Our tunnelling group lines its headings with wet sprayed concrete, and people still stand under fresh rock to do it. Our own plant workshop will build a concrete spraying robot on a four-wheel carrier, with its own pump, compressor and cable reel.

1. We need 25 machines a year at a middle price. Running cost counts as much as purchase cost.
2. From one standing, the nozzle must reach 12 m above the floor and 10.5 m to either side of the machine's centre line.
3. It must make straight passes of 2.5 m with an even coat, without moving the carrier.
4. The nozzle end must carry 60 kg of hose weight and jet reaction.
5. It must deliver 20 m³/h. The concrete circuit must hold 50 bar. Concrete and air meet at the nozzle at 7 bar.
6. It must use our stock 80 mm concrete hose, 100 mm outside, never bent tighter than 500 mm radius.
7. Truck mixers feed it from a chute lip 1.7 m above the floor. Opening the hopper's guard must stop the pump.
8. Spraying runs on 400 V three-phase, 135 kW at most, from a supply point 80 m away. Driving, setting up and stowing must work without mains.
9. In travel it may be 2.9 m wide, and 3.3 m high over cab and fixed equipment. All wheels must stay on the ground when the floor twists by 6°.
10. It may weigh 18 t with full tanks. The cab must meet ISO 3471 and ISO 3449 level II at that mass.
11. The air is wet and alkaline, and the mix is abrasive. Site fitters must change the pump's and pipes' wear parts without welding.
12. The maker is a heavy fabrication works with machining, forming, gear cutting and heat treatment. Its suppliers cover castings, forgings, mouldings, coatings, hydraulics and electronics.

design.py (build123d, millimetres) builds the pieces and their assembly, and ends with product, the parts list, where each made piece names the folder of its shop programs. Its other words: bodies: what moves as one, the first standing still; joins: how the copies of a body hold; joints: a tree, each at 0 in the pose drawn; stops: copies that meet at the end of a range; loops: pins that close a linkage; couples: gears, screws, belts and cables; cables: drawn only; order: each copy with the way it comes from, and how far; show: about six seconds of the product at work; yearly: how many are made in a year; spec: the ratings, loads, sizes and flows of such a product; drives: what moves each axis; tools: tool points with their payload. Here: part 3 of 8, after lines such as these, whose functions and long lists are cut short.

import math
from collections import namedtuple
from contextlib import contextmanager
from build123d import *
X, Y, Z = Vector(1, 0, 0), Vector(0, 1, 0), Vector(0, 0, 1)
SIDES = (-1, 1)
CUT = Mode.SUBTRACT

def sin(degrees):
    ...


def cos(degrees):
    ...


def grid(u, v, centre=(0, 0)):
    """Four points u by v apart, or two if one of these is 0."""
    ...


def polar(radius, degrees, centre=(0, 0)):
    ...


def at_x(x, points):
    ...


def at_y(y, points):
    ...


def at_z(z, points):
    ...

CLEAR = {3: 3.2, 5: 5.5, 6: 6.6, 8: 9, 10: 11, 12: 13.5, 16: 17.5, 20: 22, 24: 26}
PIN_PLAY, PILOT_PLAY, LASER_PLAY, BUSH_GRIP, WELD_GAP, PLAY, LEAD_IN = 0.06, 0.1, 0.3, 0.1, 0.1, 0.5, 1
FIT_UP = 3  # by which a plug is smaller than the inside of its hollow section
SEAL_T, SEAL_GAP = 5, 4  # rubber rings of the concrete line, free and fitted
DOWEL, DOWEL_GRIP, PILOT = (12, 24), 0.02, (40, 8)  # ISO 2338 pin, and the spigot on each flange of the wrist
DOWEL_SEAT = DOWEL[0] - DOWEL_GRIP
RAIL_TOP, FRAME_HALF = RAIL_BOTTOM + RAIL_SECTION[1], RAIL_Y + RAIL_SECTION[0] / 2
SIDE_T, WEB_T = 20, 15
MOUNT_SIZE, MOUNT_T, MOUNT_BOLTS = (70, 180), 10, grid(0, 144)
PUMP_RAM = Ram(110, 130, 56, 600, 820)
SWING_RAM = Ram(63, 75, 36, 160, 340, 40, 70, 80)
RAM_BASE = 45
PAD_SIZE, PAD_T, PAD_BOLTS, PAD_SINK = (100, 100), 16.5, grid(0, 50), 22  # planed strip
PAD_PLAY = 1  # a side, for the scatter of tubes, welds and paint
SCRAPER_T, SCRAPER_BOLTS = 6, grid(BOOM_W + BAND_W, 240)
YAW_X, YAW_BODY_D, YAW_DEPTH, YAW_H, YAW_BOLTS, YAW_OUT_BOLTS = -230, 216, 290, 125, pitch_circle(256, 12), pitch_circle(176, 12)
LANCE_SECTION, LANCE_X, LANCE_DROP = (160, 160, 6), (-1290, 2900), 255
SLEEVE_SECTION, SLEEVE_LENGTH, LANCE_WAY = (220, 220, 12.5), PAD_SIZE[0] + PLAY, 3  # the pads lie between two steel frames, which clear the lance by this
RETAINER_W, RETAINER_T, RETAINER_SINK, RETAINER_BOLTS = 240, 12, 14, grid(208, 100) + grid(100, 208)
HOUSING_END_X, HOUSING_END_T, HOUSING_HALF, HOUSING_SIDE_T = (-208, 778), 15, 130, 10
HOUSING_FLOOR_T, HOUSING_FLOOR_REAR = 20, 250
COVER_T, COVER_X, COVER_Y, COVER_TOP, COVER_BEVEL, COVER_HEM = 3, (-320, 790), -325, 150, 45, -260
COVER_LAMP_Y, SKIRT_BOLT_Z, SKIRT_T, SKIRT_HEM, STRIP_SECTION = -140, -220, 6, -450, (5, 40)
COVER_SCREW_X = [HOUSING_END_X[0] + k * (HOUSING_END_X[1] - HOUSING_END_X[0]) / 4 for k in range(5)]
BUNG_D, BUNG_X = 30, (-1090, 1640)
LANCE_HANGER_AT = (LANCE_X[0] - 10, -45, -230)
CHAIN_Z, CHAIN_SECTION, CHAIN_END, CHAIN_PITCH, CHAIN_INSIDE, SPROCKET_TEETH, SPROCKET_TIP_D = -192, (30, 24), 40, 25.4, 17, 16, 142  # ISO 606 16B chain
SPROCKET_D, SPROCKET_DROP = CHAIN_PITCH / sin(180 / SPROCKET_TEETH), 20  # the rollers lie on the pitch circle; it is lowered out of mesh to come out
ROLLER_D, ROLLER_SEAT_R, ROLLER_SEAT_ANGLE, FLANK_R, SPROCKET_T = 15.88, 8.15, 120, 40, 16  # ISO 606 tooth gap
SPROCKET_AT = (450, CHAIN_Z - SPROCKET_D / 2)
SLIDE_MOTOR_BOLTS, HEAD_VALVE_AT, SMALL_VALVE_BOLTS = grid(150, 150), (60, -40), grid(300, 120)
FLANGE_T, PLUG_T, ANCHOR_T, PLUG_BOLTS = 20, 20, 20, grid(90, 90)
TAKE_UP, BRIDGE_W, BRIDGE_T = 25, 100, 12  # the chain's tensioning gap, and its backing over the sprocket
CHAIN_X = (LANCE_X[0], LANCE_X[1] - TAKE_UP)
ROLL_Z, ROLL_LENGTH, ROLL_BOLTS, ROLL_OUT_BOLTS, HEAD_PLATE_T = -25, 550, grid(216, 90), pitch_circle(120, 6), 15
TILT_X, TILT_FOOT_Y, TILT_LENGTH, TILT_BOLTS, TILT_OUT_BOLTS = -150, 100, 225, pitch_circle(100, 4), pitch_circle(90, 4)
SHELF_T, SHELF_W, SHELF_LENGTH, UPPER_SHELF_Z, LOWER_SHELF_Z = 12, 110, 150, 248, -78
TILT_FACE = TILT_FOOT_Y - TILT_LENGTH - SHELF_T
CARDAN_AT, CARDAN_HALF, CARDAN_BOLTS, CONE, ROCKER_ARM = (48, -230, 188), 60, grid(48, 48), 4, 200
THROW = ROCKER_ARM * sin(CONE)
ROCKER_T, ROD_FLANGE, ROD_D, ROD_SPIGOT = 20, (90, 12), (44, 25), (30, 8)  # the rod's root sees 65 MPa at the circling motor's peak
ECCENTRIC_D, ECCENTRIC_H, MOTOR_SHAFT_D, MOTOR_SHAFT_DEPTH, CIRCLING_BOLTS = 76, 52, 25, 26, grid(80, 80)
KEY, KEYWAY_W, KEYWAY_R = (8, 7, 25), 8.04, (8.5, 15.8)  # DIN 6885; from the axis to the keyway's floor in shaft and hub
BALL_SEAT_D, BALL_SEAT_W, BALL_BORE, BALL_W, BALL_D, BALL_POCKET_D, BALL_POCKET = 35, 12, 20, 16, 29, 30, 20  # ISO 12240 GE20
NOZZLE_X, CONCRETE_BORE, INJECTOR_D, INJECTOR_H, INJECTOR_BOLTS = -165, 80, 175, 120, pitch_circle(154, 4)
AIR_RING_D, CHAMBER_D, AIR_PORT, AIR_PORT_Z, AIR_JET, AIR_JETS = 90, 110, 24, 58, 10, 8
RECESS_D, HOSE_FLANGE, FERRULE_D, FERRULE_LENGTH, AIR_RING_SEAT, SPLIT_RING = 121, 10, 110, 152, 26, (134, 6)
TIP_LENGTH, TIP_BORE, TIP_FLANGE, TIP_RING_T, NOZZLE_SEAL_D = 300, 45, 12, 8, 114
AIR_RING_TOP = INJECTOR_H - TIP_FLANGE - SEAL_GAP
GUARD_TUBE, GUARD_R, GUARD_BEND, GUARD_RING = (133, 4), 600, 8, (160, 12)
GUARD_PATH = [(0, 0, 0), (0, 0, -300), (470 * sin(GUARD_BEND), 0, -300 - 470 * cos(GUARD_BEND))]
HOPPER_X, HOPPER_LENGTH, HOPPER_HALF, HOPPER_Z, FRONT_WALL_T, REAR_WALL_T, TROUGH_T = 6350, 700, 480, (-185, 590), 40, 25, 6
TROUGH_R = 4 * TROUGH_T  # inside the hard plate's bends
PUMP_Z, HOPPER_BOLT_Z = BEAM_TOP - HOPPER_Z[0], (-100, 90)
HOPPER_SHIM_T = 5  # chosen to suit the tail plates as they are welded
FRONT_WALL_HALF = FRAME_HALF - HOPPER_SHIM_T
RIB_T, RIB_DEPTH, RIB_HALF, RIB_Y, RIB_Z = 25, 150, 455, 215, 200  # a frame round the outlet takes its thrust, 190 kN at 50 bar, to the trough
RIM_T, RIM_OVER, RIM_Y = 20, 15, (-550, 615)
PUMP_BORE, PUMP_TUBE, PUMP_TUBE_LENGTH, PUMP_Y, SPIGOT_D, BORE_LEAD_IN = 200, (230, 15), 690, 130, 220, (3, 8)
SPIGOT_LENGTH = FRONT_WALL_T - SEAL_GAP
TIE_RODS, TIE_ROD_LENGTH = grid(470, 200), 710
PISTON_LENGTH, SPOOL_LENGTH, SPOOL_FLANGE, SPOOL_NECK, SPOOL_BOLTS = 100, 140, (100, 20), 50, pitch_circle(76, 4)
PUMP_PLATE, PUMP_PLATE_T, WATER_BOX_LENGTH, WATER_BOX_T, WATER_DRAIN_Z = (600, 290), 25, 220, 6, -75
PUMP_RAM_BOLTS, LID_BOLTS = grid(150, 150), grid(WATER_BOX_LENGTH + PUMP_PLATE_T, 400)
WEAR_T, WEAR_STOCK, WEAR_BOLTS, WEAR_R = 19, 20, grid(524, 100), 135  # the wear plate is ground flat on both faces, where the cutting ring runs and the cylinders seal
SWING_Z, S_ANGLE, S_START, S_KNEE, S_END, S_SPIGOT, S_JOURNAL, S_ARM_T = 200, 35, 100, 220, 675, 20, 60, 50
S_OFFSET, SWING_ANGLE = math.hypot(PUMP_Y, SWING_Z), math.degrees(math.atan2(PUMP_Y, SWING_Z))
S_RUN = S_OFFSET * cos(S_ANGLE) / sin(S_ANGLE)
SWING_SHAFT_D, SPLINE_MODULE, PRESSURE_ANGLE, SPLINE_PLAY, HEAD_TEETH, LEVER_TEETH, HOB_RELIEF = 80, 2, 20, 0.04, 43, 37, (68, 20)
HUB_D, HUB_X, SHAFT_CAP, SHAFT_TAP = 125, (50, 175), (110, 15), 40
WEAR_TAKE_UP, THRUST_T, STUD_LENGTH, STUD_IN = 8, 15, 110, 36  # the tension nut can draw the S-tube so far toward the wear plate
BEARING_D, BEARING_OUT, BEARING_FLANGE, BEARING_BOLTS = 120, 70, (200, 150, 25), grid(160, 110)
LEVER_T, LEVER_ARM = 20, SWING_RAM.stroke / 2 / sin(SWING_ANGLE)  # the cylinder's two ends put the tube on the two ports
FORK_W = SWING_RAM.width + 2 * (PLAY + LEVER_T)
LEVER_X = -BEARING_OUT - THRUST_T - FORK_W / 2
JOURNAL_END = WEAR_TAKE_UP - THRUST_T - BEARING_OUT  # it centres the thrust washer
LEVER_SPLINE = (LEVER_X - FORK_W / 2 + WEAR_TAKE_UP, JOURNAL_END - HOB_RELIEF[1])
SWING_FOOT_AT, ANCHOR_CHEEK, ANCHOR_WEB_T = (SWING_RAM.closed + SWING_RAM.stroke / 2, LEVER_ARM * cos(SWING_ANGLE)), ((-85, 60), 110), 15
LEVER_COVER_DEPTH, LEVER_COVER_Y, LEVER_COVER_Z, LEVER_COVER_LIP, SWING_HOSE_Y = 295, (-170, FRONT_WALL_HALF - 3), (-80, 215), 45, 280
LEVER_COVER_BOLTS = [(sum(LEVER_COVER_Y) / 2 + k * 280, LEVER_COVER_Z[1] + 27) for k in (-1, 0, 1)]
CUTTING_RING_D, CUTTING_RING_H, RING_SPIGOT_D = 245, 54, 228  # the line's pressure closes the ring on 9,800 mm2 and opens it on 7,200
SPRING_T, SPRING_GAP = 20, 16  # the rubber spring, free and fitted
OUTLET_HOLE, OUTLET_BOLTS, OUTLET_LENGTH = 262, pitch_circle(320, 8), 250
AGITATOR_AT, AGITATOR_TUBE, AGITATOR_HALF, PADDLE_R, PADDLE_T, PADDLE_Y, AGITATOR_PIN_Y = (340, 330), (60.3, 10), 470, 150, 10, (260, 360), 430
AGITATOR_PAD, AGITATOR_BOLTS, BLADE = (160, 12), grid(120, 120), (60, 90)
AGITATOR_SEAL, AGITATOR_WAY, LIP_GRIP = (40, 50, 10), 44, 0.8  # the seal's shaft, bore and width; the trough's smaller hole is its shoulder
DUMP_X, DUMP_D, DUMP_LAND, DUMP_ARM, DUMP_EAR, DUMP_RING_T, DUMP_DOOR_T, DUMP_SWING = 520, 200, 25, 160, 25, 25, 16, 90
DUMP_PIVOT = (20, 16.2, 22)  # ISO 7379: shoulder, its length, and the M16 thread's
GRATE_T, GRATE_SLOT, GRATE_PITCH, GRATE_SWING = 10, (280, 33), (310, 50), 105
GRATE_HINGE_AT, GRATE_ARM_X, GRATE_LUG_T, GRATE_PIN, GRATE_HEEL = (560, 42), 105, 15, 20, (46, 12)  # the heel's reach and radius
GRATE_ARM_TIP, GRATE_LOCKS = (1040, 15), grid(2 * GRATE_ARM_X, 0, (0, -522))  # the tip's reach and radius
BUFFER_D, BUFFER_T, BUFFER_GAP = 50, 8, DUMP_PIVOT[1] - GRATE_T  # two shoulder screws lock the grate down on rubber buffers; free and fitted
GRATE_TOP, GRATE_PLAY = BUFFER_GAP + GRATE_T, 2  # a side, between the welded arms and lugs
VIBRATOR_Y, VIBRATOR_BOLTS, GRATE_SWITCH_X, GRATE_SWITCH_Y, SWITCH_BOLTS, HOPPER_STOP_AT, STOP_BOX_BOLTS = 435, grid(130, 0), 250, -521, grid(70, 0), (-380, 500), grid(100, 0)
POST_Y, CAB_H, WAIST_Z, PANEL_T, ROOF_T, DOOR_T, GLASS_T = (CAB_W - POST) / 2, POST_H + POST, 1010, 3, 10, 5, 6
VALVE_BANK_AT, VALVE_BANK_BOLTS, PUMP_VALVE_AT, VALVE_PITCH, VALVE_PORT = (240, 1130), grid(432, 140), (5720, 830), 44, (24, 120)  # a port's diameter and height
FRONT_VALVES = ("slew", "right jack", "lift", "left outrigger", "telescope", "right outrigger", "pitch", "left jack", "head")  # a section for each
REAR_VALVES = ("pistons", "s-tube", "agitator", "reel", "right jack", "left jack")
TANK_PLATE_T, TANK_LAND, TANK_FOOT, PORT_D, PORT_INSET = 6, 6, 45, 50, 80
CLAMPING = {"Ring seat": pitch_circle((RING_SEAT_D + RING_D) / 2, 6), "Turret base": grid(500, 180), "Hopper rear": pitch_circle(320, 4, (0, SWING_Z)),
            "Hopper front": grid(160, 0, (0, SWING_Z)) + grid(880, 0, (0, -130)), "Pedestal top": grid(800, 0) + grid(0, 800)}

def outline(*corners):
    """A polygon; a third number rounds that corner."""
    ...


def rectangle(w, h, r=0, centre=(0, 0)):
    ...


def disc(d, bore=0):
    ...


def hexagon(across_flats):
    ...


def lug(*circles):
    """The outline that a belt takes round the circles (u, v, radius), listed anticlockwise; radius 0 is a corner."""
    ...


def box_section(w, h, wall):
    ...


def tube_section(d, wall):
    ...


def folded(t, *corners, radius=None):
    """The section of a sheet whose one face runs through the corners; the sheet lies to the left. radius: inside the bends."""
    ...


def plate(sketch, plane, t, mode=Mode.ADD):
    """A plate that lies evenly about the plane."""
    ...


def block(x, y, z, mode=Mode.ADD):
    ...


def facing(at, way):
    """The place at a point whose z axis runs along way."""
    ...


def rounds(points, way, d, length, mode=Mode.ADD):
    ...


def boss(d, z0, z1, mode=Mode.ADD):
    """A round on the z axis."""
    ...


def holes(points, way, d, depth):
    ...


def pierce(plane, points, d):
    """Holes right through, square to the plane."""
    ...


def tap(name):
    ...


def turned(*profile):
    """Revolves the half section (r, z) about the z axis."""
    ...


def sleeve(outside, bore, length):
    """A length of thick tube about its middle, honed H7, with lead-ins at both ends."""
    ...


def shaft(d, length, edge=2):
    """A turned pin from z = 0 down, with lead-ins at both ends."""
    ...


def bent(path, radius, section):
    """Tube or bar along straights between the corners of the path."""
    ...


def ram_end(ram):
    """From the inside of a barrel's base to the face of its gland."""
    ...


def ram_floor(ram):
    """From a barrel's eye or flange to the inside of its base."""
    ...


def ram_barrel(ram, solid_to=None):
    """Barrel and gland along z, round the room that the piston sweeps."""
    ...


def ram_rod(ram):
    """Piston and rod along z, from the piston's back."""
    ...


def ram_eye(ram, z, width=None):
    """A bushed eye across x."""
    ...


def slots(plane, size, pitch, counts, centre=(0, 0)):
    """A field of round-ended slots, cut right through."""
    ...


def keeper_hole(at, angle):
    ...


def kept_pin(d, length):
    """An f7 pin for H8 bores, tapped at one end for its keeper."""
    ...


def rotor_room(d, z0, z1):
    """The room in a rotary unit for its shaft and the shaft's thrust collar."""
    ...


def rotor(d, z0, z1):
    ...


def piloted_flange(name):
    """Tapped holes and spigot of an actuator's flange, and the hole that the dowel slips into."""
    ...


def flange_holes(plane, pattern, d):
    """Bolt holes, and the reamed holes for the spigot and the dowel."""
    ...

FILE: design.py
# ---------------------------------------------------------------- lance and housing


def make_housing_floor():
    front = HOUSING_END_X[0] + HOUSING_END_T / 2
    with BuildPart() as p:
        extrude(rectangle(HOUSING_FLOOR_REAR - front, 2 * HOUSING_HALF, centre=((HOUSING_FLOOR_REAR + front) / 2, 0)), HOUSING_FLOOR_T)
        flange_holes(Plane.XY, YAW_OUT_BOLTS, 16)
    return p.part


def lance_window(gap):
    width, height, wall = LANCE_SECTION
    return rectangle(width + 2 * gap, height + 2 * gap, 2 * wall)


def make_housing_end():
    far = HOUSING_HALF + HOUSING_SIDE_T + 12
    with BuildPart() as p:
        plate(outline((COVER_Y, -LANCE_DROP), (far, -LANCE_DROP, 10), (far, COVER_TOP), (COVER_Y + COVER_BEVEL, COVER_TOP, 10), (COVER_Y, COVER_TOP - COVER_BEVEL, 10)), Plane.YZ, HOUSING_END_T)
        plate(lance_window(LANCE_WAY), Plane.YZ, HOUSING_END_T, CUT)
        plate(rectangle(CHAIN_END + 14, CHAIN_END + 14, 8, (0, CHAIN_Z)), Plane.YZ, HOUSING_END_T, CUT)
        holes(at_z(COVER_TOP, [(0, COVER_LAMP_Y + v) for _, v in MOUNT_BOLTS]), -Z, 8, 21)
        holes([(0, COVER_Y, SKIRT_BOLT_Z)], Y, 8, 20)
    return p.part


def housing_side(*lower_edge):
    front, rear = HOUSING_END_X[0] + HOUSING_END_T / 2, HOUSING_END_X[1] - HOUSING_END_T / 2
    plate(outline((front, -LANCE_DROP), *lower_edge, (rear, -LANCE_DROP), (rear, COVER_TOP), (front, COVER_TOP)), Plane.XZ, HOUSING_SIDE_T)
    holes([(x, 0, COVER_TOP) for x in COVER_SCREW_X[1:-1]], -Z, 5, 12)


def make_housing_side():
    with BuildPart() as p:
        housing_side()
    return p.part


def make_motor_side():
    x, z = SPROCKET_AT
    with BuildPart() as p:
        housing_side((x - 160, -LANCE_DROP, 30), (x - 110, z - 120, 30), (x + 110, z - 120, 30), (x + 160, -LANCE_DROP, 30))
        pierce(Plane.XZ, [(x, z - SPROCKET_DROP)], SPROCKET_TIP_D + 4)
        pierce(Plane.XZ, [(x + u, z + v) for u, v in SLIDE_MOTOR_BOLTS] + [(HEAD_VALVE_AT[0] + u, HEAD_VALVE_AT[1] + v) for u, v in SMALL_VALVE_BOLTS], 10)
    return p.part

def make_guide_sleeve():
    with BuildPart() as p:
        plate(box_section(*SLEEVE_SECTION), Plane.YZ, SLEEVE_LENGTH)
        pierce(Plane.XY, PAD_BOLTS, CLEAR[6])
        pierce(Plane.XZ, PAD_BOLTS, CLEAR[6])
        holes(at_x(SLEEVE_LENGTH / 2, RETAINER_BOLTS), -X, 6, 15)
    return p.part


def make_pad_retainer():
    """Shuts the pads in their sleeve, and breaks set splashes off the lance ahead of the scraper."""
    with BuildPart() as p:
        extrude(Plane.YZ * rectangle(RETAINER_W, RETAINER_W, 35), -RETAINER_T)
        extrude(Plane.YZ * lance_window(LANCE_WAY), -RETAINER_T, mode=CUT)
        with Locations(*[facing(at, X) for at in at_x(0, RETAINER_BOLTS)]):
            CounterSinkHole(CLEAR[6] / 2, RETAINER_SINK / 2, counter_sink_angle=90)
    return p.part


def make_lance_scraper():
    """One of two halves behind each retainer."""
    w = RETAINER_W / 2
    with BuildPart() as p:
        plate(outline((PLAY, -w), (w, -w, 35), (w, w, 35), (PLAY, w)), Plane.YZ, SCRAPER_T)
        plate(lance_window(PAD_PLAY), Plane.YZ, SCRAPER_T, CUT)
        pierce(Plane.YZ, [at for at in RETAINER_BOLTS if at[0] > 0], CLEAR[6])
    return p.part


def make_chain_bridge():
    with BuildPart() as p:
        extrude(rectangle(BRIDGE_W, 2 * HOUSING_HALF), BRIDGE_T)
        pierce(Plane.XY, PAD_BOLTS, CLEAR[6])
    return p.part


def cover_screws():
    return [(x, s * (HOUSING_HALF + HOUSING_SIDE_T / 2)) for x in COVER_SCREW_X[1:-1] for s in SIDES]


def make_housing_cover():
    section = folded(COVER_T, (COVER_Y, COVER_HEM), (COVER_Y, COVER_TOP - COVER_BEVEL), (COVER_Y + COVER_BEVEL, COVER_TOP), (HOUSING_HALF + 25, COVER_TOP), radius=6)
    with BuildPart() as p:
        extrude(Plane.YZ.offset(COVER_X[0]) * section, COVER_X[1] - COVER_X[0], dir=X)
        pierce(Plane.XY, [(x, COVER_LAMP_Y + v) for x in HOUSING_END_X for _, v in MOUNT_BOLTS], CLEAR[8])
        pierce(Plane.XY, cover_screws(), CLEAR[5])
        pierce(Plane.XZ, [(x, SKIRT_BOLT_Z) for x in COVER_SCREW_X], CLEAR[8])
    return p.part


def make_skirt():
    front, rear = COVER_X
    with BuildPart() as p:
        plate(outline((front, SKIRT_BOLT_Z + 25), (front, SKIRT_BOLT_Z - 60), (front + 110, SKIRT_HEM, 40), (rear + 50, SKIRT_HEM, 10), (rear, SKIRT_BOLT_Z + 25)), Plane.XZ, SKIRT_T)
        pierce(Plane.XZ, [(x, SKIRT_BOLT_Z) for x in COVER_SCREW_X], CLEAR[8])
    return p.part


def make_skirt_strip():
    with BuildPart() as p:
        extrude(Plane.YZ.offset(COVER_X[0]) * rectangle(*STRIP_SECTION), COVER_X[1] + 10 - COVER_X[0])
        pierce(Plane.XZ, [(x, 0) for x in COVER_SCREW_X], CLEAR[8])
    return p.part


def make_lance_beam():
    with BuildPart() as p:
        extrude(Plane.YZ * box_section(*LANCE_SECTION), LANCE_X[1] - LANCE_X[0])
        holes([(x - LANCE_X[0], -LANCE_SECTION[0] / 2, 0) for x in BUNG_X], Y, BUNG_D, LANCE_SECTION[2])
    return p.part


def make_lance_bung():
    """Flush, so that it passes the pads."""
    with BuildPart() as p:
        shaft(BUNG_D + BUSH_GRIP, LANCE_SECTION[2] - PLAY, PLAY)
    return p.part


def make_lance_flange():
    with BuildPart() as p:
        plate(outline((-130, 100, 25), (-130, -120, 25), (-50, LANCE_HANGER_AT[2], 15), (50, LANCE_HANGER_AT[2], 15), (130, -120, 25), (130, 100, 25)), Plane.YZ, FLANGE_T)
        pierce(Plane.YZ, [(u, ROLL_Z + v) for u, v in ROLL_BOLTS], 12)
        pierce(Plane.YZ, [(0, CHAIN_Z)], CLEAR[16])
    return p.part


def make_lance_plug():
    inside = LANCE_SECTION[0] - 2 * LANCE_SECTION[2] - FIT_UP
    with BuildPart() as p:
        plate(rectangle(inside, inside, 8, (0, -FIT_UP / 2)), Plane.YZ, PLUG_T)  # it stands on the tube's floor
        pierce(Plane.YZ, PLUG_BOLTS, 12)
    return p.part


def make_chain_anchor():
    with BuildPart() as p:
        plate(outline((-100, 95, 20), (-100, -90, 20), (-40, CHAIN_Z - 30, 15), (40, CHAIN_Z - 30, 15), (100, -90, 20), (100, 95, 20)), Plane.YZ, ANCHOR_T)
        pierce(Plane.YZ, PLUG_BOLTS, CLEAR[12])
        pierce(Plane.YZ, [(0, CHAIN_Z)], CLEAR[16])
    return p.part


def make_slide_chain():
    front, rear = CHAIN_X
    first = front + CHAIN_END + (SPROCKET_AT[0] - front - CHAIN_END) % CHAIN_PITCH
    rollers = [(first + k * CHAIN_PITCH, 0) for k in range(math.ceil((rear - CHAIN_END - first) / CHAIN_PITCH))]
    with BuildPart() as p:
        extrude(Plane.YZ.offset(front) * rectangle(*CHAIN_SECTION, 6), rear - front)  # link plates
        block((front, rear), (-CHAIN_INSIDE / 2, CHAIN_INSIDE / 2), (-CHAIN_SECTION[1], (SPROCKET_TIP_D - SPROCKET_D) / 2 + 1), CUT)  # the teeth run between the inner plates
        rounds(at_y(-CHAIN_INSIDE / 2, rollers), Y, ROLLER_D, CHAIN_INSIDE)
        for x in (front, rear - CHAIN_END):
            extrude(Plane.YZ.offset(x) * rectangle(CHAIN_END, CHAIN_END, 5), CHAIN_END)
        tap("Slide chain")
    return p.part


def make_slide_motor():
    with BuildPart() as p:
        extrude(rectangle(180, 180, 15), -15)
        boss(150, -100, 0)
        boss(115, -170, 0)
        boss(100, 0, 90)
        pierce(Plane.XY, SLIDE_MOTOR_BOLTS, CLEAR[10])
        rotor_room(40, -60, 90)
    return p.part


def roller_gap():
    """The seat of a roller at the origin, and the two flanks, which open toward +x."""
    with BuildSketch() as s:
        with BuildLine():
            seat = CenterArc((ROLLER_SEAT_R - ROLLER_D / 2 - PILOT_PLAY, 0), ROLLER_SEAT_R, 180 - ROLLER_SEAT_ANGLE / 2, ROLLER_SEAT_ANGLE)
            flanks = [JernArc(seat @ end, seat % end * side, FLANK_R, -30 * side) for end, side in enumerate(SIDES)]
            Line(flanks[0] @ 1, flanks[1] @ 1)
        make_face()
    return s.sketch


def make_slide_sprocket():
    reach = HOUSING_HALF + HOUSING_SIDE_T
    with BuildPart() as p:
        rotor(40, -60, reach)
        with BuildSketch(Plane.XY.offset(reach)):
            Circle(SPROCKET_TIP_D / 2)
            with PolarLocations(SPROCKET_D / 2, SPROCKET_TEETH):
                add(roller_gap(), mode=CUT)
        extrude(amount=SPROCKET_T / 2, both=True)
    return p.part


def valve_block(length, height, sections):
    """A sectional valve on a foot plate, along x, with a solenoid and two ports on each section."""
    extrude(rectangle(length + 60, height + 30, 8), 10)
    block((-length / 2, length / 2), (-height / 2, height / 2), (0, 85))
    xs = [length * ((k + 0.5) / sections - 0.5) for k in range(sections)]
    rounds([(x, height / 2, 55) for x in xs], Y, 34, 60)
    rounds([(x, y, 85) for x in xs for y in (-height / 4, height / 4)], Z, VALVE_PORT[0], VALVE_PORT[1] - 85)


def make_small_valve_bank():
    with BuildPart() as p:
        valve_block(264, 120, 5)
        pierce(Plane.XY, SMALL_VALVE_BOLTS, CLEAR[10])
    return p.part


def make_valve_bank():
    with BuildPart() as p:
        valve_block(VALVE_PITCH * len(FRONT_VALVES), 140, len(FRONT_VALVES))
        pierce(Plane.XY, VALVE_BANK_BOLTS, CLEAR[10])
    return p.part


def make_rear_valve_bank():
    with BuildPart() as p:
        valve_block(VALVE_PITCH * len(REAR_VALVES), 120, len(REAR_VALVES))
        pierce(Plane.XY, SMALL_VALVE_BOLTS, CLEAR[10])
    return p.part


# ---------------------------------------------------------------- spray head


def make_roll_housing():
    with BuildPart() as p:
        extrude(rectangle(250, 190, 25), 20)
        boss(180, 20, ROLL_LENGTH - 26)
        block((-40, 40), (80, 125), (150, 290))  # holding valve
        pierce(Plane.XY, ROLL_BOLTS, CLEAR[12])
        rotor_room(90, 200, ROLL_LENGTH)
    return p.part


def make_roll_shaft():
    with BuildPart() as p:
        rotor(90, 200, ROLL_LENGTH)
        boss(160, ROLL_LENGTH - 25, ROLL_LENGTH)
        piloted_flange("Roll shaft")
    return p.part


def make_roll_plate():
    arm = TILT_FOOT_Y + HEAD_PLATE_T + 10
    with BuildPart() as p:
        plate(lug((0, 0, 85), (arm - 10, -75, 10), (arm - 10, 75, 10)), Plane.YZ, HEAD_PLATE_T)
        flange_holes(Plane.YZ, ROLL_OUT_BOLTS, 10)
    return p.part


def make_roll_arm():
    root = -TILT_X - HEAD_PLATE_T
    with BuildPart() as p:
        plate(lug((0, 0, 72), (root, -75, 0), (root, 75, 0)), Plane.XZ, HEAD_PLATE_T)
        flange_holes(Plane.XZ, TILT_BOLTS, 10)
    return p.part


def make_tilt_housing():
    with BuildPart() as p:
        boss(135, 0, TILT_LENGTH - 21)
        block((-95, -55), (-30, 30), (50, 150))  # holding valve
        rotor_room(60, 50, TILT_LENGTH)
        piloted_flange("Tilt housing")
    return p.part


def make_tilt_shaft():
    with BuildPart() as p:
        rotor(60, 50, TILT_LENGTH)
        boss(125, TILT_LENGTH - 20, TILT_LENGTH)
        piloted_flange("Tilt shaft")
    return p.part


def make_tilt_plate():
    near, far, top, bottom = CARDAN_AT[0] - SHELF_W / 2, CARDAN_AT[0] + SHELF_W / 2, UPPER_SHELF_Z + SHELF_T, LOWER_SHELF_Z
    with BuildPart() as p:
        plate(lug((0, 0, 66), (near, bottom, 10), (far, bottom, 10), (far, top, 10), (near, top, 10)), Plane.XZ, SHELF_T)
        flange_holes(Plane.XZ, TILT_OUT_BOLTS, 10)
    return p.part


def shelf():
    root = TILT_FACE - CARDAN_AT[1]
    extrude(outline((-SHELF_W / 2, root), (-SHELF_W / 2, root - SHELF_LENGTH, 15), (SHELF_W / 2, root - SHELF_LENGTH, 15), (SHELF_W / 2, root)), SHELF_T)


def make_upper_shelf():
    with BuildPart() as p:
        shelf()
        pierce(Plane.XY, CARDAN_BOLTS, CLEAR[8])
    return p.part


def make_lower_shelf():
    with BuildPart() as p:
        shelf()
        pierce(Plane.XY, [(0, 0)], ECCENTRIC_D + 4)
        pierce(Plane.XY, CIRCLING_BOLTS, 8)
    return p.part


def make_cardan_yoke():
    with BuildPart() as p:
        boss(90, CARDAN_HALF - 20, CARDAN_HALF)
        for s in SIDES:
            plate(lug((0, 0, 15), (15, CARDAN_HALF - 18, 0), (-15, CARDAN_HALF - 18, 0)), Plane.XZ.offset(s * 29), 14)
        pierce(Plane.XZ, [(0, 0)], 16.1)
        tap("Cardan yoke")
    return p.part


def make_cardan_cross():
    with BuildPart() as p:
        Box(26, 26, 26)
        for way in (X, Y):
            rounds([way * -21.9], way, 22, 43.8)
            rounds([way * -36], way, 16, 72)
    return p.part


def make_circling_motor():
    with BuildPart() as p:
        extrude(rectangle(100, 100, 10), -12)
        boss(88, -140, 0)
        boss(ECCENTRIC_D + 3, 0, 6)
        pierce(Plane.XY, CIRCLING_BOLTS, CLEAR[8])
        rotor_room(MOTOR_SHAFT_D, -60, 6)
    return p.part


def make_circling_shaft():
    ball_z = CARDAN_AT[2] - ROCKER_ARM * cos(CONE) - LOWER_SHELF_Z
    end = ball_z + BALL_SEAT_W / 2 - ECCENTRIC_H + MOTOR_SHAFT_DEPTH
    with BuildPart() as p:
        rotor(MOTOR_SHAFT_D - 0.02, -60, end)
        block((-KEYWAY_W / 2, KEYWAY_W / 2), (-MOTOR_SHAFT_D, -KEYWAY_R[0]), (end - MOTOR_SHAFT_DEPTH, end), CUT)
    return p.part


def make_key():
    with BuildPart() as p:
        extrude(rectangle(*KEY[:2]), KEY[2])
    return p.part


def eccentric_blank():
    with BuildPart() as p:
        shaft(ECCENTRIC_D, ECCENTRIC_H, LEAD_IN)
    return p.part


def make_eccentric():
    with BuildPart() as p:
        add(eccentric_blank())
        holes([(-THROW, 0, 0)], -Z, BALL_SEAT_D, BALL_SEAT_W)
        holes([(-THROW, 0, 0)], -Z, BALL_POCKET_D, BALL_POCKET)
        holes([(0, 0, -ECCENTRIC_H)], Z, MOTOR_SHAFT_D, MOTOR_SHAFT_DEPTH)
        keyway = lug((0, 0, KEYWAY_W / 2), (0, -KEYWAY_R[1], KEYWAY_W / 2))  # its floor is round, milled into the blind bore
        extrude(Plane.XY.offset(-ECCENTRIC_H) * keyway, MOTOR_SHAFT_DEPTH, mode=CUT)
        holes([(0, 0, MOTOR_SHAFT_DEPTH / 2 - ECCENTRIC_H)], X, 8, ECCENTRIC_D / 2)
    return p.part


def make_ball_seat():
    with BuildPart() as p:
        boss(BALL_SEAT_D + 0.05, -BALL_SEAT_W / 2, BALL_SEAT_W / 2)
        Sphere(BALL_D / 2 + 0.05, mode=CUT)
    return p.part


def make_ball():
    with BuildPart() as p:
        Sphere(BALL_D / 2)
        Box(BALL_D, BALL_D, BALL_W, mode=Mode.INTERSECT)
        pierce(Plane.XY, [(0, 0)], BALL_BORE)
    return p.part


def make_rocker_plate():
    with BuildPart() as p:
        extrude(lug((0, 0, 48), (NOZZLE_X, 0, INJECTOR_D / 2 + 5)), ROCKER_T)
        pierce(Plane.XY, [(0, 0)], ROD_SPIGOT[0])
        pierce(Plane.XY, CARDAN_BOLTS, CLEAR[8])
        pierce(Plane.XY, [(NOZZLE_X, 0)], RECESS_D + 1)
        pierce(Plane.XY, [(NOZZLE_X + u, v) for u, v in INJECTOR_BOLTS], 8)
    return p.part


def make_rocker_rod():
    """Turned in one with its flange, which the cardan's bolts clamp under the rocker plate."""
    length, r = ROCKER_ARM - CARDAN_HALF - ROCKER_T - BALL_W / 2, BALL_BORE / 2 + 0.02
    (root, tip), rim, t, spigot, depth = (d / 2 for d in ROD_D), ROD_FLANGE[0] / 2, ROD_FLANGE[1], (ROD_SPIGOT[0] - PIN_PLAY) / 2, ROD_SPIGOT[1]
    with BuildPart() as p:
        turned((0, length + BALL_W), (r - 1, length + BALL_W), (r, length + BALL_W - 1), (r, length), (tip, length), (root, t + 4), (root + 2, t), (rim, t), (rim, 0),
               (spigot, 0), (spigot, LEAD_IN - depth), (spigot - LEAD_IN, -depth), (0, -depth))
        pierce(Plane.XY, CARDAN_BOLTS, CLEAR[8])
    return p.part


def make_flanged_hose_end():
    r, ferrule, flange = CONCRETE_BORE / 2, FERRULE_D / 2, RECESS_D / 2 - PLAY
    with BuildPart() as p:
        turned((r, HOSE_FLANGE), (flange, HOSE_FLANGE), (flange, 0), (ferrule, 0), (ferrule, -FERRULE_LENGTH), (r, -FERRULE_LENGTH))
    return p.part


def make_half_ring():
    """Two lie under the hose's flange; without them the hose drops out through the kink guard."""
    with BuildPart() as p:
        extrude(disc(SPLIT_RING[0], FERRULE_D + 1), SPLIT_RING[1])
        split(bisect_by=Plane.XZ.offset(PLAY), keep=Keep.TOP)
    return p.part


def make_nozzle_seal():
    with BuildPart() as p:
        extrude(disc(NOZZLE_SEAL_D, CONCRETE_BORE), SEAL_T)
    return p.part


def make_kink_guard():
    with BuildPart() as p:
        bent(GUARD_PATH, GUARD_R, tube_section(*GUARD_TUBE))
    return p.part


def make_guard_ring():
    with BuildPart() as p:
        extrude(disc(GUARD_RING[0], GUARD_TUBE[0] - 2 * GUARD_TUBE[1]), GUARD_RING[1])
    return p.part


def make_injector_body():
    """Hose end and tip lie on their seals in recesses, so that the bolts clamp steel on steel."""
    r, h, recess, floor, seat = INJECTOR_D / 2, INJECTOR_H, RECESS_D / 2, SPLIT_RING[1] + HOSE_FLANGE + SEAL_GAP, AIR_RING_SEAT
    ring, ledge, pocket = SPLIT_RING[0] / 2 + PLAY, SPLIT_RING[1], NOZZLE_SEAL_D / 2 + PLAY
    with BuildPart() as p:
        turned((ring + 1, 0), (r - 1, 0), (r, 1), (r, h - 1), (r - 1, h), (recess + 1, h), (recess, h - 1), (recess, h - TIP_FLANGE), (pocket, h - TIP_FLANGE), (pocket, AIR_RING_TOP),
               (CHAMBER_D / 2 + 1, AIR_RING_TOP), (CHAMBER_D / 2, AIR_RING_TOP - 1), (CHAMBER_D / 2, seat + 11), (AIR_RING_D / 2 + 1, seat + 11), (AIR_RING_D / 2, seat + 10), (AIR_RING_D / 2, seat), (CONCRETE_BORE / 2, seat),
               (CONCRETE_BORE / 2, floor), (pocket, floor), (pocket, floor - SEAL_GAP), (recess, floor - SEAL_GAP), (recess, ledge), (ring, ledge), (ring, 1))
        pierce(Plane.XZ, [(0, AIR_PORT_Z)], AIR_PORT)
        pierce(Plane.XY, INJECTOR_BOLTS, CLEAR[8])
    return p.part


def make_air_ring():
    neck, head, h = AIR_RING_D / 2 - 0.05, CHAMBER_D / 2 - 0.05, AIR_RING_TOP - AIR_RING_SEAT
    with BuildPart() as p:
        turned((CONCRETE_BORE / 2, 0), (head, 0), (head, 19), (head - 1, 20), (neck, 20), (neck, h - 1), (neck - 1, h), (CONCRETE_BORE / 2, h))
        for k in range(AIR_JETS // 2):
            pierce(Plane.XZ.rotated((0, 0, 360 * (k + 0.5) / AIR_JETS)), [(0, 40)], AIR_JET)
    return p.part


def make_air_nipple():
    with BuildPart() as p:
        boss(AIR_PORT, -20, 0)
        extrude(hexagon(32), 12)
        boss(25, 12, 45)
        pierce(Plane.XY, [(0, 0)], 18)
    return p.part


def make_nozzle_tip():
    with BuildPart() as p:
        turned((CONCRETE_BORE / 2, -TIP_FLANGE), (RECESS_D / 2 - PLAY, -TIP_FLANGE), (RECESS_D / 2 - PLAY, 0), (50, 0), (50, 30), (32, 200), (TIP_BORE / 2 + 6, TIP_LENGTH),
               (TIP_BORE / 2, TIP_LENGTH), (TIP_BORE / 2, 200))
    return p.part


def make_tip_ring():
    with BuildPart() as p:
        extrude(disc(INJECTOR_D + 5, 101), TIP_RING_T)
        pierce(Plane.XY, INJECTOR_BOLTS, CLEAR[8])
    return p.part


# ---------------------------------------------------------------- concrete pump

PUMP_AXES = grid(2 * PUMP_Y, 0)


def make_hopper_front():
    with BuildPart() as p:
        extrude(Plane.YZ * rectangle(2 * FRONT_WALL_HALF, HOPPER_Z[1] - HOPPER_Z[0], 10, (0, sum(HOPPER_Z) / 2)), FRONT_WALL_T)
        pierce(Plane.YZ, PUMP_AXES, SPIGOT_D + PILOT_PLAY)
        pierce(Plane.YZ, [(0, SWING_Z)], BEARING_D)
        pierce(Plane.YZ, TIE_RODS, 24)
        pierce(Plane.YZ, [(u, SWING_Z + v) for u, v in BEARING_BOLTS], 20)
        pierce(Plane.YZ, WEAR_BOLTS, CLEAR[12])
        pierce(Plane.YZ, CLAMPING["Hopper front"], CLEAR[6])
        holes(at_x(0, [(y, SWING_Z + z) for y, z in LEVER_COVER_BOLTS]), X, 8, 16)
        for s in SIDES:
            holes([(FRONT_WALL_T / 2, s * FRONT_WALL_HALF, z) for z in HOPPER_BOLT_Z], Y * -s, 16, 30)
    return p.part


def make_hopper_shim():
    low, high = HOPPER_BOLT_Z
    with BuildPart() as p:
        plate(rectangle(FRONT_WALL_T, high - low + 70, 5, (0, (low + high) / 2)), Plane.XZ, HOPPER_SHIM_T)
        pierce(Plane.XZ, [(0, z) for z in HOPPER_BOLT_Z], CLEAR[16])
    return p.part


def trough_line(out=0):
    bottom, top = HOPPER_Z
    return [(-HOPPER_HALF - out, top), (-HOPPER_HALF - out, 30), (-290 - out, bottom), (290 + out, bottom), (HOPPER_HALF + out, 30), (HOPPER_HALF + out, top)]


def make_hopper_rear():
    with BuildPart() as p:
        extrude(Plane.YZ * outline(*trough_line(15)), REAR_WALL_T)
        pierce(Plane.YZ, [(0, SWING_Z)], OUTLET_HOLE)
        pierce(Plane.YZ, [(u, SWING_Z + v) for u, v in OUTLET_BOLTS], 16)
        pierce(Plane.YZ, [(HOPPER_STOP_AT[0] + u, HOPPER_STOP_AT[1]) for u, _ in STOP_BOX_BOLTS], 6)
        pierce(Plane.YZ, CLAMPING["Hopper rear"], CLEAR[6])
    return p.part


def make_long_rib():
    knee = RIB_Y + RIB_T
    with BuildPart() as p:
        plate(outline((0, -RIB_HALF), (50, -RIB_HALF, 20), (RIB_DEPTH, -knee, 40), (RIB_DEPTH, knee, 40), (50, RIB_HALF, 20), (0, RIB_HALF)), Plane.XY, RIB_T)
    return p.part


def make_short_rib():
    depth = RIB_DEPTH - 50
    with BuildPart() as p:
        plate(rectangle(depth, 2 * RIB_Z - RIB_T, centre=(depth / 2, 0)), Plane.XZ, RIB_T)
    return p.part


def make_hopper_rim():
    inside = HOPPER_LENGTH - FRONT_WALL_T - REAR_WALL_T
    with BuildPart() as p:
        extrude(rectangle(HOPPER_LENGTH + 2 * RIM_OVER, RIM_Y[1] - RIM_Y[0], 20, (0, sum(RIM_Y) / 2)), RIM_T)
        extrude(rectangle(inside, 2 * (HOPPER_HALF - TROUGH_T), 10, ((FRONT_WALL_T - REAR_WALL_T) / 2, 0)), RIM_T, mode=CUT)
        pierce(Plane.XY, [(GRATE_SWITCH_X + u, GRATE_SWITCH_Y) for u, _ in SWITCH_BOLTS], 6)
        pierce(Plane.XY, GRATE_LOCKS, 16)
    return p.part


def make_hopper_trough():
    with BuildPart() as p:
        extrude(Plane.YZ.offset(FRONT_WALL_T) * folded(TROUGH_T, *trough_line(), radius=TROUGH_R), HOPPER_LENGTH - FRONT_WALL_T - REAR_WALL_T, dir=X)
        pierce(Plane.XZ, [AGITATOR_AT], AGITATOR_WAY)
        pierce(Plane.XY, [(DUMP_X, 0)], DUMP_D)
    return p.part


def dump_stop():
    """From the dump door's pivot to the dowel that its edge meets when it is open."""
    edge = math.degrees(math.acos((DUMP_D / 2 + DUMP_LAND - DUMP_EAR) / DUMP_ARM)) - DUMP_SWING
    return polar(DUMP_EAR + DOWEL[0] / 2, edge - 90, polar(40, edge))


def make_dump_ring():
    with BuildPart() as p:
        extrude(lug((*dump_stop(), DUMP_EAR), (0, DUMP_ARM, DUMP_D / 2 + DUMP_LAND), (0, 2 * DUMP_ARM, DUMP_EAR), (0, DUMP_ARM, DUMP_D / 2 + DUMP_LAND)), DUMP_RING_T)
        pierce(Plane.XY, [(0, DUMP_ARM)], DUMP_D)
        pierce(Plane.XY, [(0, 0), (0, 2 * DUMP_ARM)], 16)
        pierce(Plane.XY, [dump_stop()], DOWEL_SEAT)
    return p.part


def make_dump_door():
    """Swivels on a shoulder screw and hooks under a bolt, which clamps it."""
    lid = (0, DUMP_ARM, DUMP_D / 2 + DUMP_LAND)
    with BuildPart() as p:
        extrude(lug((0, 0, DUMP_EAR), lid, (0, 2.5 * DUMP_ARM, DUMP_EAR), lid), DUMP_DOOR_T)
        pierce(Plane.XY, [(0, 0)], DUMP_PIVOT[0] + LASER_PLAY)
        with BuildSketch():
            with BuildLine(mode=Mode.PRIVATE):
                hook = CenterArc((0, 0), 2 * DUMP_ARM, 90, 20)
            SlotArc(hook, 16 + LASER_PLAY)
        extrude(amount=DUMP_DOOR_T, both=True, mode=CUT)
    return p.part


def make_agitator_pad():
    with BuildPart() as p:
        extrude(rectangle(AGITATOR_PAD[0], AGITATOR_PAD[0], 15), AGITATOR_PAD[1])
        pierce(Plane.XY, [(0, 0)], AGITATOR_SEAL[1])
        pierce(Plane.XY, AGITATOR_BOLTS, 10)
    return p.part


def make_agitator_seal():
    """Keeps the mortar from the motor and the bearing; drawn free."""
    shaft_d, bore, width = AGITATOR_SEAL
    with BuildPart() as p:
        extrude(disc(bore + LIP_GRIP, shaft_d - LIP_GRIP), width)
    return p.part


def make_grate():
    with BuildPart() as p:
        extrude(rectangle(HOPPER_LENGTH, 2 * FRAME_HALF, 20), GRATE_T)
        for x, y in GRATE_LOCKS:
            extrude(lug((x, y, BUFFER_D / 2), (x + BUFFER_D, -HOPPER_HALF, 0), (x - BUFFER_D, -HOPPER_HALF, 0)), GRATE_T, dir=Z)
        pierce(Plane.XY, GRATE_LOCKS, CLEAR[DUMP_PIVOT[0]])
        slots(Plane.XY, GRATE_SLOT, GRATE_PITCH, (2, 17), (0, -GRATE_PITCH[1]))
        pierce(Plane.XY, [(u, VIBRATOR_Y) for u, _ in VIBRATOR_BOLTS], 10)
    return p.part


def make_grate_arm():
    """A rib from the hinge to the lock, beside the vibrator. Its heel meets the rim when the grate stands open, past its balance."""
    (reach, r), (length, tip), height = GRATE_HEEL, GRATE_ARM_TIP, GRATE_HINGE_AT[1]
    heel, sole = polar(reach, GRATE_SWING - math.degrees(math.asin((height - r) / reach))), height - GRATE_TOP
    with BuildPart() as p:
        plate(lug((0, 0, sole), (*heel, r), (-length, tip - sole, tip)), Plane.YZ, GRATE_LUG_T)
        pierce(Plane.YZ, [(0, 0)], GRATE_PIN + LASER_PLAY)
    return p.part


def make_grate_lug():
    with BuildPart() as p:
        plate(lug((0, 0, 25), (-40, -GRATE_HINGE_AT[1], 0), (40, -GRATE_HINGE_AT[1], 0)), Plane.YZ, GRATE_LUG_T)
        pierce(Plane.YZ, [(0, 0)], GRATE_PIN + WELD_GAP)
    return p.part


def make_grate_pin():
    with BuildPart() as p:
        boss(GRATE_PIN, 0, 2 * GRATE_LUG_T + 8)
    return p.part


def make_grate_buffer():
    with BuildPart() as p:
        extrude(disc(BUFFER_D, CLEAR[DUMP_PIVOT[0]]), BUFFER_T)
    return p.part


def make_vibrator():
    with BuildPart() as p:
        extrude(rectangle(160, 70, 10), 15)
        rounds([(0, -45, 55)], Y, 90, 90)
        pierce(Plane.XY, VIBRATOR_BOLTS, CLEAR[10])
    return p.part


def switch_case(height):
    extrude(rectangle(88, 36, 5), 6)
    extrude(rectangle(50, 36, 5), height)
    pierce(Plane.XY, SWITCH_BOLTS, CLEAR[6])


def make_grate_switch():
    with BuildPart() as p:
        switch_case(30)
    return p.part


def make_stop_box():
    with BuildPart() as p:
        extrude(rectangle(118, 40, 5), 6)
        extrude(rectangle(76, 76, 8), 60)
        turned((0, 60), (15, 60), (15, 75), (20, 78), (20, 90, 6), (0, 90))
        pierce(Plane.XY, STOP_BOX_BOLTS, CLEAR[6])
    return p.part


def make_wear_plate():
    with BuildPart() as p:
        extrude(Plane.YZ * lug((-PUMP_Y, 0, WEAR_R), *[(*WEAR_BOLTS[k], 25) for k in (1, 0)], (0, SWING_Z - S_OFFSET, WEAR_R), *[(*WEAR_BOLTS[k], 25) for k in (2, 3)], (PUMP_Y, 0, WEAR_R)), WEAR_T)
        pierce(Plane.YZ, PUMP_AXES, PUMP_BORE)
        pierce(Plane.YZ, WEAR_BOLTS, 12)
    return p.part


def make_concrete_cylinder():
    """Tie rods clamp it between its shoulders; it is the same at both ends, so that a worn one can be turned round."""
    h, (flare, run) = PUMP_TUBE_LENGTH / 2, BORE_LEAD_IN
    end = [(PUMP_TUBE[0] / 2, h - SPIGOT_LENGTH), (SPIGOT_D / 2, h - SPIGOT_LENGTH), (SPIGOT_D / 2, h - LEAD_IN), (SPIGOT_D / 2 - LEAD_IN, h), (PUMP_BORE / 2 + flare, h), (PUMP_BORE / 2, h - run)]
    with BuildPart() as p:
        turned(*end, *[(r, -z) for r, z in end[::-1]])
    return p.part


def make_tie_rod():
    with BuildPart() as p:
        boss(24, -TIE_ROD_LENGTH, 0)
    return p.part


def make_cylinder_seal():
    """Lies in the hopper's wall, between a cylinder's end and the wear plate."""
    with BuildPart() as p:
        extrude(disc(SPIGOT_D, PUMP_BORE), SEAL_T)
    return p.part


def pump_plate(bores):
    plate(rectangle(*PUMP_PLATE, 10), Plane.YZ, PUMP_PLATE_T)
    pierce(Plane.YZ, PUMP_AXES, bores)

def lid_holes():
    holes([(0, v, PUMP_PLATE[1] / 2) for _, v in LID_BOLTS[:2]], -Z, 8, 17)


def make_water_box_rear():
    with BuildPart() as p:
        pump_plate(SPIGOT_D + LASER_PLAY)
        pierce(Plane.YZ, TIE_RODS, CLEAR[24])
        lid_holes()
    return p.part


def make_water_box_front():
    with BuildPart() as p:
        pump_plate(PUMP_RAM.bore + LASER_PLAY)
        pierce(Plane.YZ, [(y + u, v) for y, _ in PUMP_AXES for u, v in PUMP_RAM_BOLTS], 16)
        lid_holes()
    return p.part


def make_water_box():
    w, h = PUMP_PLATE[0] / 2 - 12, PUMP_PLATE[1] / 2
    with BuildPart() as p:
        plate(folded(WATER_BOX_T, (-w, h), (-w, 10 - h), (w, 10 - h), (w, h), radius=10), Plane.YZ, WATER_BOX_LENGTH)
        holes([(0, w, WATER_DRAIN_Z)], -Y, PORT_D, WATER_BOX_T)
    return p.part


def make_water_box_web():
    with BuildPart() as p:
        plate(rectangle(WATER_BOX_LENGTH, PUMP_PLATE[1] - 60, centre=(0, 20)), Plane.XZ, WEB_T)
    return p.part


def make_water_box_lid():
    with BuildPart() as p:
        extrude(rectangle(WATER_BOX_LENGTH + 2 * PUMP_PLATE_T + 10, PUMP_PLATE[0] - 20, 10), PANEL_T)
        pierce(Plane.XY, LID_BOLTS, CLEAR[8])
    return p.part


def make_pump_barrel():
    gland = RAM_BASE + ram_end(PUMP_RAM)
    with BuildPart() as p:
        extrude(Plane.XY.offset(gland - 25) * rectangle(190, 190, 20), 25)
        extrude(Plane.XY.offset(gland) * disc(PUMP_RAM.bore, PUMP_RAM.rod + 0.2), PUMP_PLATE_T)  # pilot
        holes(at_z(gland, PUMP_RAM_BOLTS), -Z, CLEAR[16], 25)
        ram_barrel(PUMP_RAM)
    return p.part


def make_pump_rod():
    end = PUMP_RAM.closed - RAM_BASE
    with BuildPart() as p:
        ram_rod(PUMP_RAM)
        boss(SPOOL_FLANGE[0], end - 25, end)
        tap("Pump rod")
    return p.part


def make_piston_spool():
    """It is unbolted in the water box; the rod then draws the cup out of its cylinder, to be lifted out."""
    (d, t), h = SPOOL_FLANGE, SPOOL_LENGTH
    with BuildPart() as p:
        shaft(d, h, LEAD_IN)
        extrude(Plane.XY.offset(t - h) * disc(d, SPOOL_NECK), h - 2 * t, mode=CUT)
        pierce(Plane.XY, SPOOL_BOLTS, CLEAR[12])
    return p.part


def make_piston_cup():
    """Its lip, 10 thick, is drawn 1.5 into the cylinder's wall."""
    r, lip, h = PUMP_BORE / 2 - 0.2, PUMP_BORE / 2 + 1.5, PISTON_LENGTH
    with BuildPart() as p:
        turned((0, 0), (r - 4, 0), (r, 10), (r, h - 25), (lip, h - 6), (r - 2, h), (lip - 10, h), (lip - 10, h - 20), (0, h - 20))
        tap("Piston cup")
    return p.part


def mitred_tube(length, start, end):
    """S-tube stock along x, with each end cut at its angle about y."""
    extrude(Plane.YZ.offset(-100) * tube_section(*PUMP_TUBE), length + 200)
    split(bisect_by=Plane((0, 0, 0), z_dir=(cos(start), 0, sin(start))), keep=Keep.TOP)
    split(bisect_by=Plane((length, 0, 0), z_dir=(cos(end), 0, sin(end))), keep=Keep.BOTTOM)


def make_s_tube_inlet():
    with BuildPart() as p:
        mitred_tube(S_KNEE - S_START, 0, S_ANGLE / 2)
        extrude(Plane.YZ * disc(CUTTING_RING_D, RING_SPIGOT_D), S_SPIGOT, mode=CUT)  # the cutting ring slides here
    return p.part


def make_s_tube_middle():
    with BuildPart() as p:
        mitred_tube(S_OFFSET / sin(S_ANGLE), -S_ANGLE / 2, -S_ANGLE / 2)
    return p.part


def make_s_tube_outlet():
    length = S_END - S_KNEE - S_RUN
    with BuildPart() as p:
        mitred_tube(length, S_ANGLE / 2, 0)
        extrude(Plane.YZ.offset(length) * disc(CUTTING_RING_D, SPIGOT_D), -S_JOURNAL, mode=CUT)  # the journal, in line with the hub
    return p.part


def make_s_tube_arm():
    with BuildPart() as p:
        plate(lug((0, 0, 90), (0, -S_OFFSET, PUMP_TUBE[0] / 2 + 18)), Plane.YZ, S_ARM_T)
        pierce(Plane.YZ, [(0, 0)], HUB_D + WELD_GAP)
        pierce(Plane.YZ, [(0, -S_OFFSET)], PUMP_TUBE[0] + WELD_GAP)
    return p.part


def spline_corners(teeth, hub=False):
    """Root, pitch point and tip of each involute flank, for the shaft or for its hub's bore."""
    m, involute = SPLINE_MODULE, lambda a: math.degrees(math.tan(a) - a)
    pitch, width = m * teeth / 2, math.pi * m / 2 + SPLINE_PLAY * hub
    radii = (pitch - 1.25 * m, pitch, pitch + (1.25 if hub else 1) * m)
    flank = [(r, math.degrees(width / 2 / pitch) + involute(math.radians(PRESSURE_ANGLE)) - involute(math.acos(min(pitch * cos(PRESSURE_ANGLE) / r, 1)))) for r in radii]
    return [polar(r, 360 * k / teeth + s * half) for k in range(teeth) for s in SIDES for r, half in flank[::-s]]


def hub_bore(teeth):
    return SPLINE_MODULE * (teeth - 2)


def hub_blank(teeth, length):
    with BuildPart() as p:
        sleeve(HUB_D, hub_bore(teeth), length)
    return p.part


def splined_hub(teeth, length):
    add(hub_blank(teeth, length))
    plate(outline(*spline_corners(teeth, hub=True)), Plane.XY, length, CUT)


def make_swing_hub():
    with BuildPart() as p:
        splined_hub(HEAD_TEETH, HUB_X[1] - HUB_X[0])
    return p.part


def make_lever_hub():
    with BuildPart() as p:
        splined_hub(LEVER_TEETH, FORK_W)
    return p.part


def swing_shaft_blank(stock=0):
    """Along the swing axis, with z = 0 on the hopper's face. stock: on the journal's diameter."""
    head, journal, tail = SPLINE_MODULE * (HEAD_TEETH + 2) / 2, (SWING_SHAFT_D - PIN_PLAY + stock) / 2, SPLINE_MODULE * (LEVER_TEETH + 2) / 2
    (neck, top), (end, run_out), relief, shoulder = HUB_X, LEVER_SPLINE, HOB_RELIEF[0] / 2, JOURNAL_END
    with BuildPart() as p:
        turned((0, top), (head - LEAD_IN, top), (head, top - LEAD_IN), (head, neck), (journal, neck), (journal, shoulder), (relief, shoulder), (relief, run_out), (tail, run_out),
               (tail, end + LEAD_IN), (tail - LEAD_IN, end), (0, end))
    return p.part


def make_swing_shaft():
    with BuildPart() as p:
        add(swing_shaft_blank())
        for teeth, (start, stop) in ((HEAD_TEETH, HUB_X), (LEVER_TEETH, LEVER_SPLINE)):
            with BuildSketch(Plane.XY.offset(start)):
                Circle(HUB_D / 2)
                Polygon(*spline_corners(teeth), align=None, mode=CUT)
            extrude(amount=stop - start, mode=CUT)
        holes([(0, 0, HUB_X[1])], -Z, 24, SHAFT_TAP)
        holes([(0, 0, LEVER_SPLINE[0])], Z, 24, SHAFT_TAP)
    return p.part


def make_shaft_cap():
    with BuildPart() as p:
        extrude(disc(SHAFT_CAP[0], CLEAR[24]), SHAFT_CAP[1])
    return p.part


def make_tension_stud():
    with BuildPart() as p:
        boss(24, -STUD_LENGTH, 0)
    return p.part


def make_thrust_washer():
    with BuildPart() as p:
        sleeve(BEARING_D, SWING_SHAFT_D + PLAY, THRUST_T)
    return p.part


def make_lever_cover():
    """Its skirt reaches down between the concrete cylinders, and lifts off over the hose."""
    (left, right), (hem, top), x, tongue = LEVER_COVER_Y, LEVER_COVER_Z, -LEVER_COVER_DEPTH, 40 - SWING_Z
    with BuildPart() as p:
        extrude(Plane.XZ.offset(-left) * folded(COVER_T, (x, tongue), (x, top), (0, top), (0, top + LEVER_COVER_LIP), radius=4), right - left, dir=Y)
        for edge, y in ((left, -PUMP_Y), (right, PUMP_Y)):
            block((x - COVER_T, x), (edge, y), (tongue, hem), CUT)
        pierce(Plane.YZ, [(y, -SWING_Z) for y, _ in PUMP_AXES], 2 * (SWING_Z + hem))
        plate(lug((SWING_HOSE_Y, hem, 13), (SWING_HOSE_Y, LEVER_ARM, 13)), Plane.YZ.offset(x), 4 * COVER_T, CUT)
        pierce(Plane.YZ, LEVER_COVER_BOLTS, CLEAR[8])
    return p.part


def make_lever_cover_end():
    (hem, top), x = LEVER_COVER_Z, -LEVER_COVER_DEPTH - COVER_T
    with BuildPart() as p:
        plate(outline((x, hem), (-1, hem), (-1, top + COVER_T), (x, top + COVER_T, 7)), Plane.XZ, COVER_T)
    return p.part


def make_swing_lever():
    with BuildPart() as p:
        plate(lug((0, 0, 80), (0, LEVER_ARM, 42)), Plane.YZ, LEVER_T)
        pierce(Plane.YZ, [(0, 0)], HUB_D + WELD_GAP)
        pierce(Plane.YZ, [(0, LEVER_ARM)], SWING_RAM.pin)
        pierce(Plane.YZ, keeper_hole((0, LEVER_ARM), -90), 8)
    return p.part


def make_anchor_web():
    (near, far), out = ANCHOR_CHEEK[0], LEVER_X - FORK_W / 2 - 10
    with BuildPart() as p:
        plate(outline((0, near - 100), (0, far + 10), (out, far + 10, 10), (out, near - 10, 10)), Plane.XY, ANCHOR_WEB_T)
    return p.part


def make_anchor_cheek():
    (near, far), height = ANCHOR_CHEEK
    with BuildPart() as p:
        plate(rectangle(far - near, height, centre=((near + far) / 2, 0)), Plane.YZ, LEVER_T)
        pierce(Plane.YZ, [(0, 0)], SWING_RAM.pin)
        pierce(Plane.YZ, keeper_hole((0, 0), 180), 8)
    return p.part


def make_swing_pin():
    with BuildPart() as p:
        kept_pin(SWING_RAM.pin, FORK_W)
    return p.part


def make_cutting_ring():
    r, tube, seat = CUTTING_RING_D / 2, RING_SPIGOT_D / 2 + PLAY, S_START - SPRING_GAP - FRONT_WALL_T - WEAR_T
    with BuildPart() as p:
        turned((PUMP_BORE / 2, 0), (r - 1, 0), (r, 1), (r, CUTTING_RING_H), (tube + 1, CUTTING_RING_H), (tube, CUTTING_RING_H - 1), (tube, seat + 0.5), (tube - 0.5, seat), (PUMP_BORE / 2, seat))
    return p.part


def make_rubber_spring():
    with BuildPart() as p:
        extrude(disc(RING_SPIGOT_D, PUMP_BORE), SPRING_T)
    return p.part


def make_swing_bearing():
    """Its body is a pilot right through the hopper's wall, which takes the tube's side load."""
    with BuildPart() as p:
        extrude(rectangle(*BEARING_FLANGE[:2], 20), BEARING_FLANGE[2])
        boss(BEARING_D - PIN_PLAY, -FRONT_WALL_T, BEARING_OUT)
        pierce(Plane.XY, [(0, 0)], SWING_SHAFT_D + 0.04)
        pierce(Plane.XY, BEARING_BOLTS, CLEAR[20])
    return p.part


def make_swing_barrel():
    with BuildPart() as p:
        ram_eye(SWING_RAM, 0)
        ram_barrel(SWING_RAM)
    return p.part


def make_swing_rod():
    with BuildPart() as p:
        ram_rod(SWING_RAM)
        ram_eye(SWING_RAM, SWING_RAM.closed - ram_floor(SWING_RAM))
    return p.part
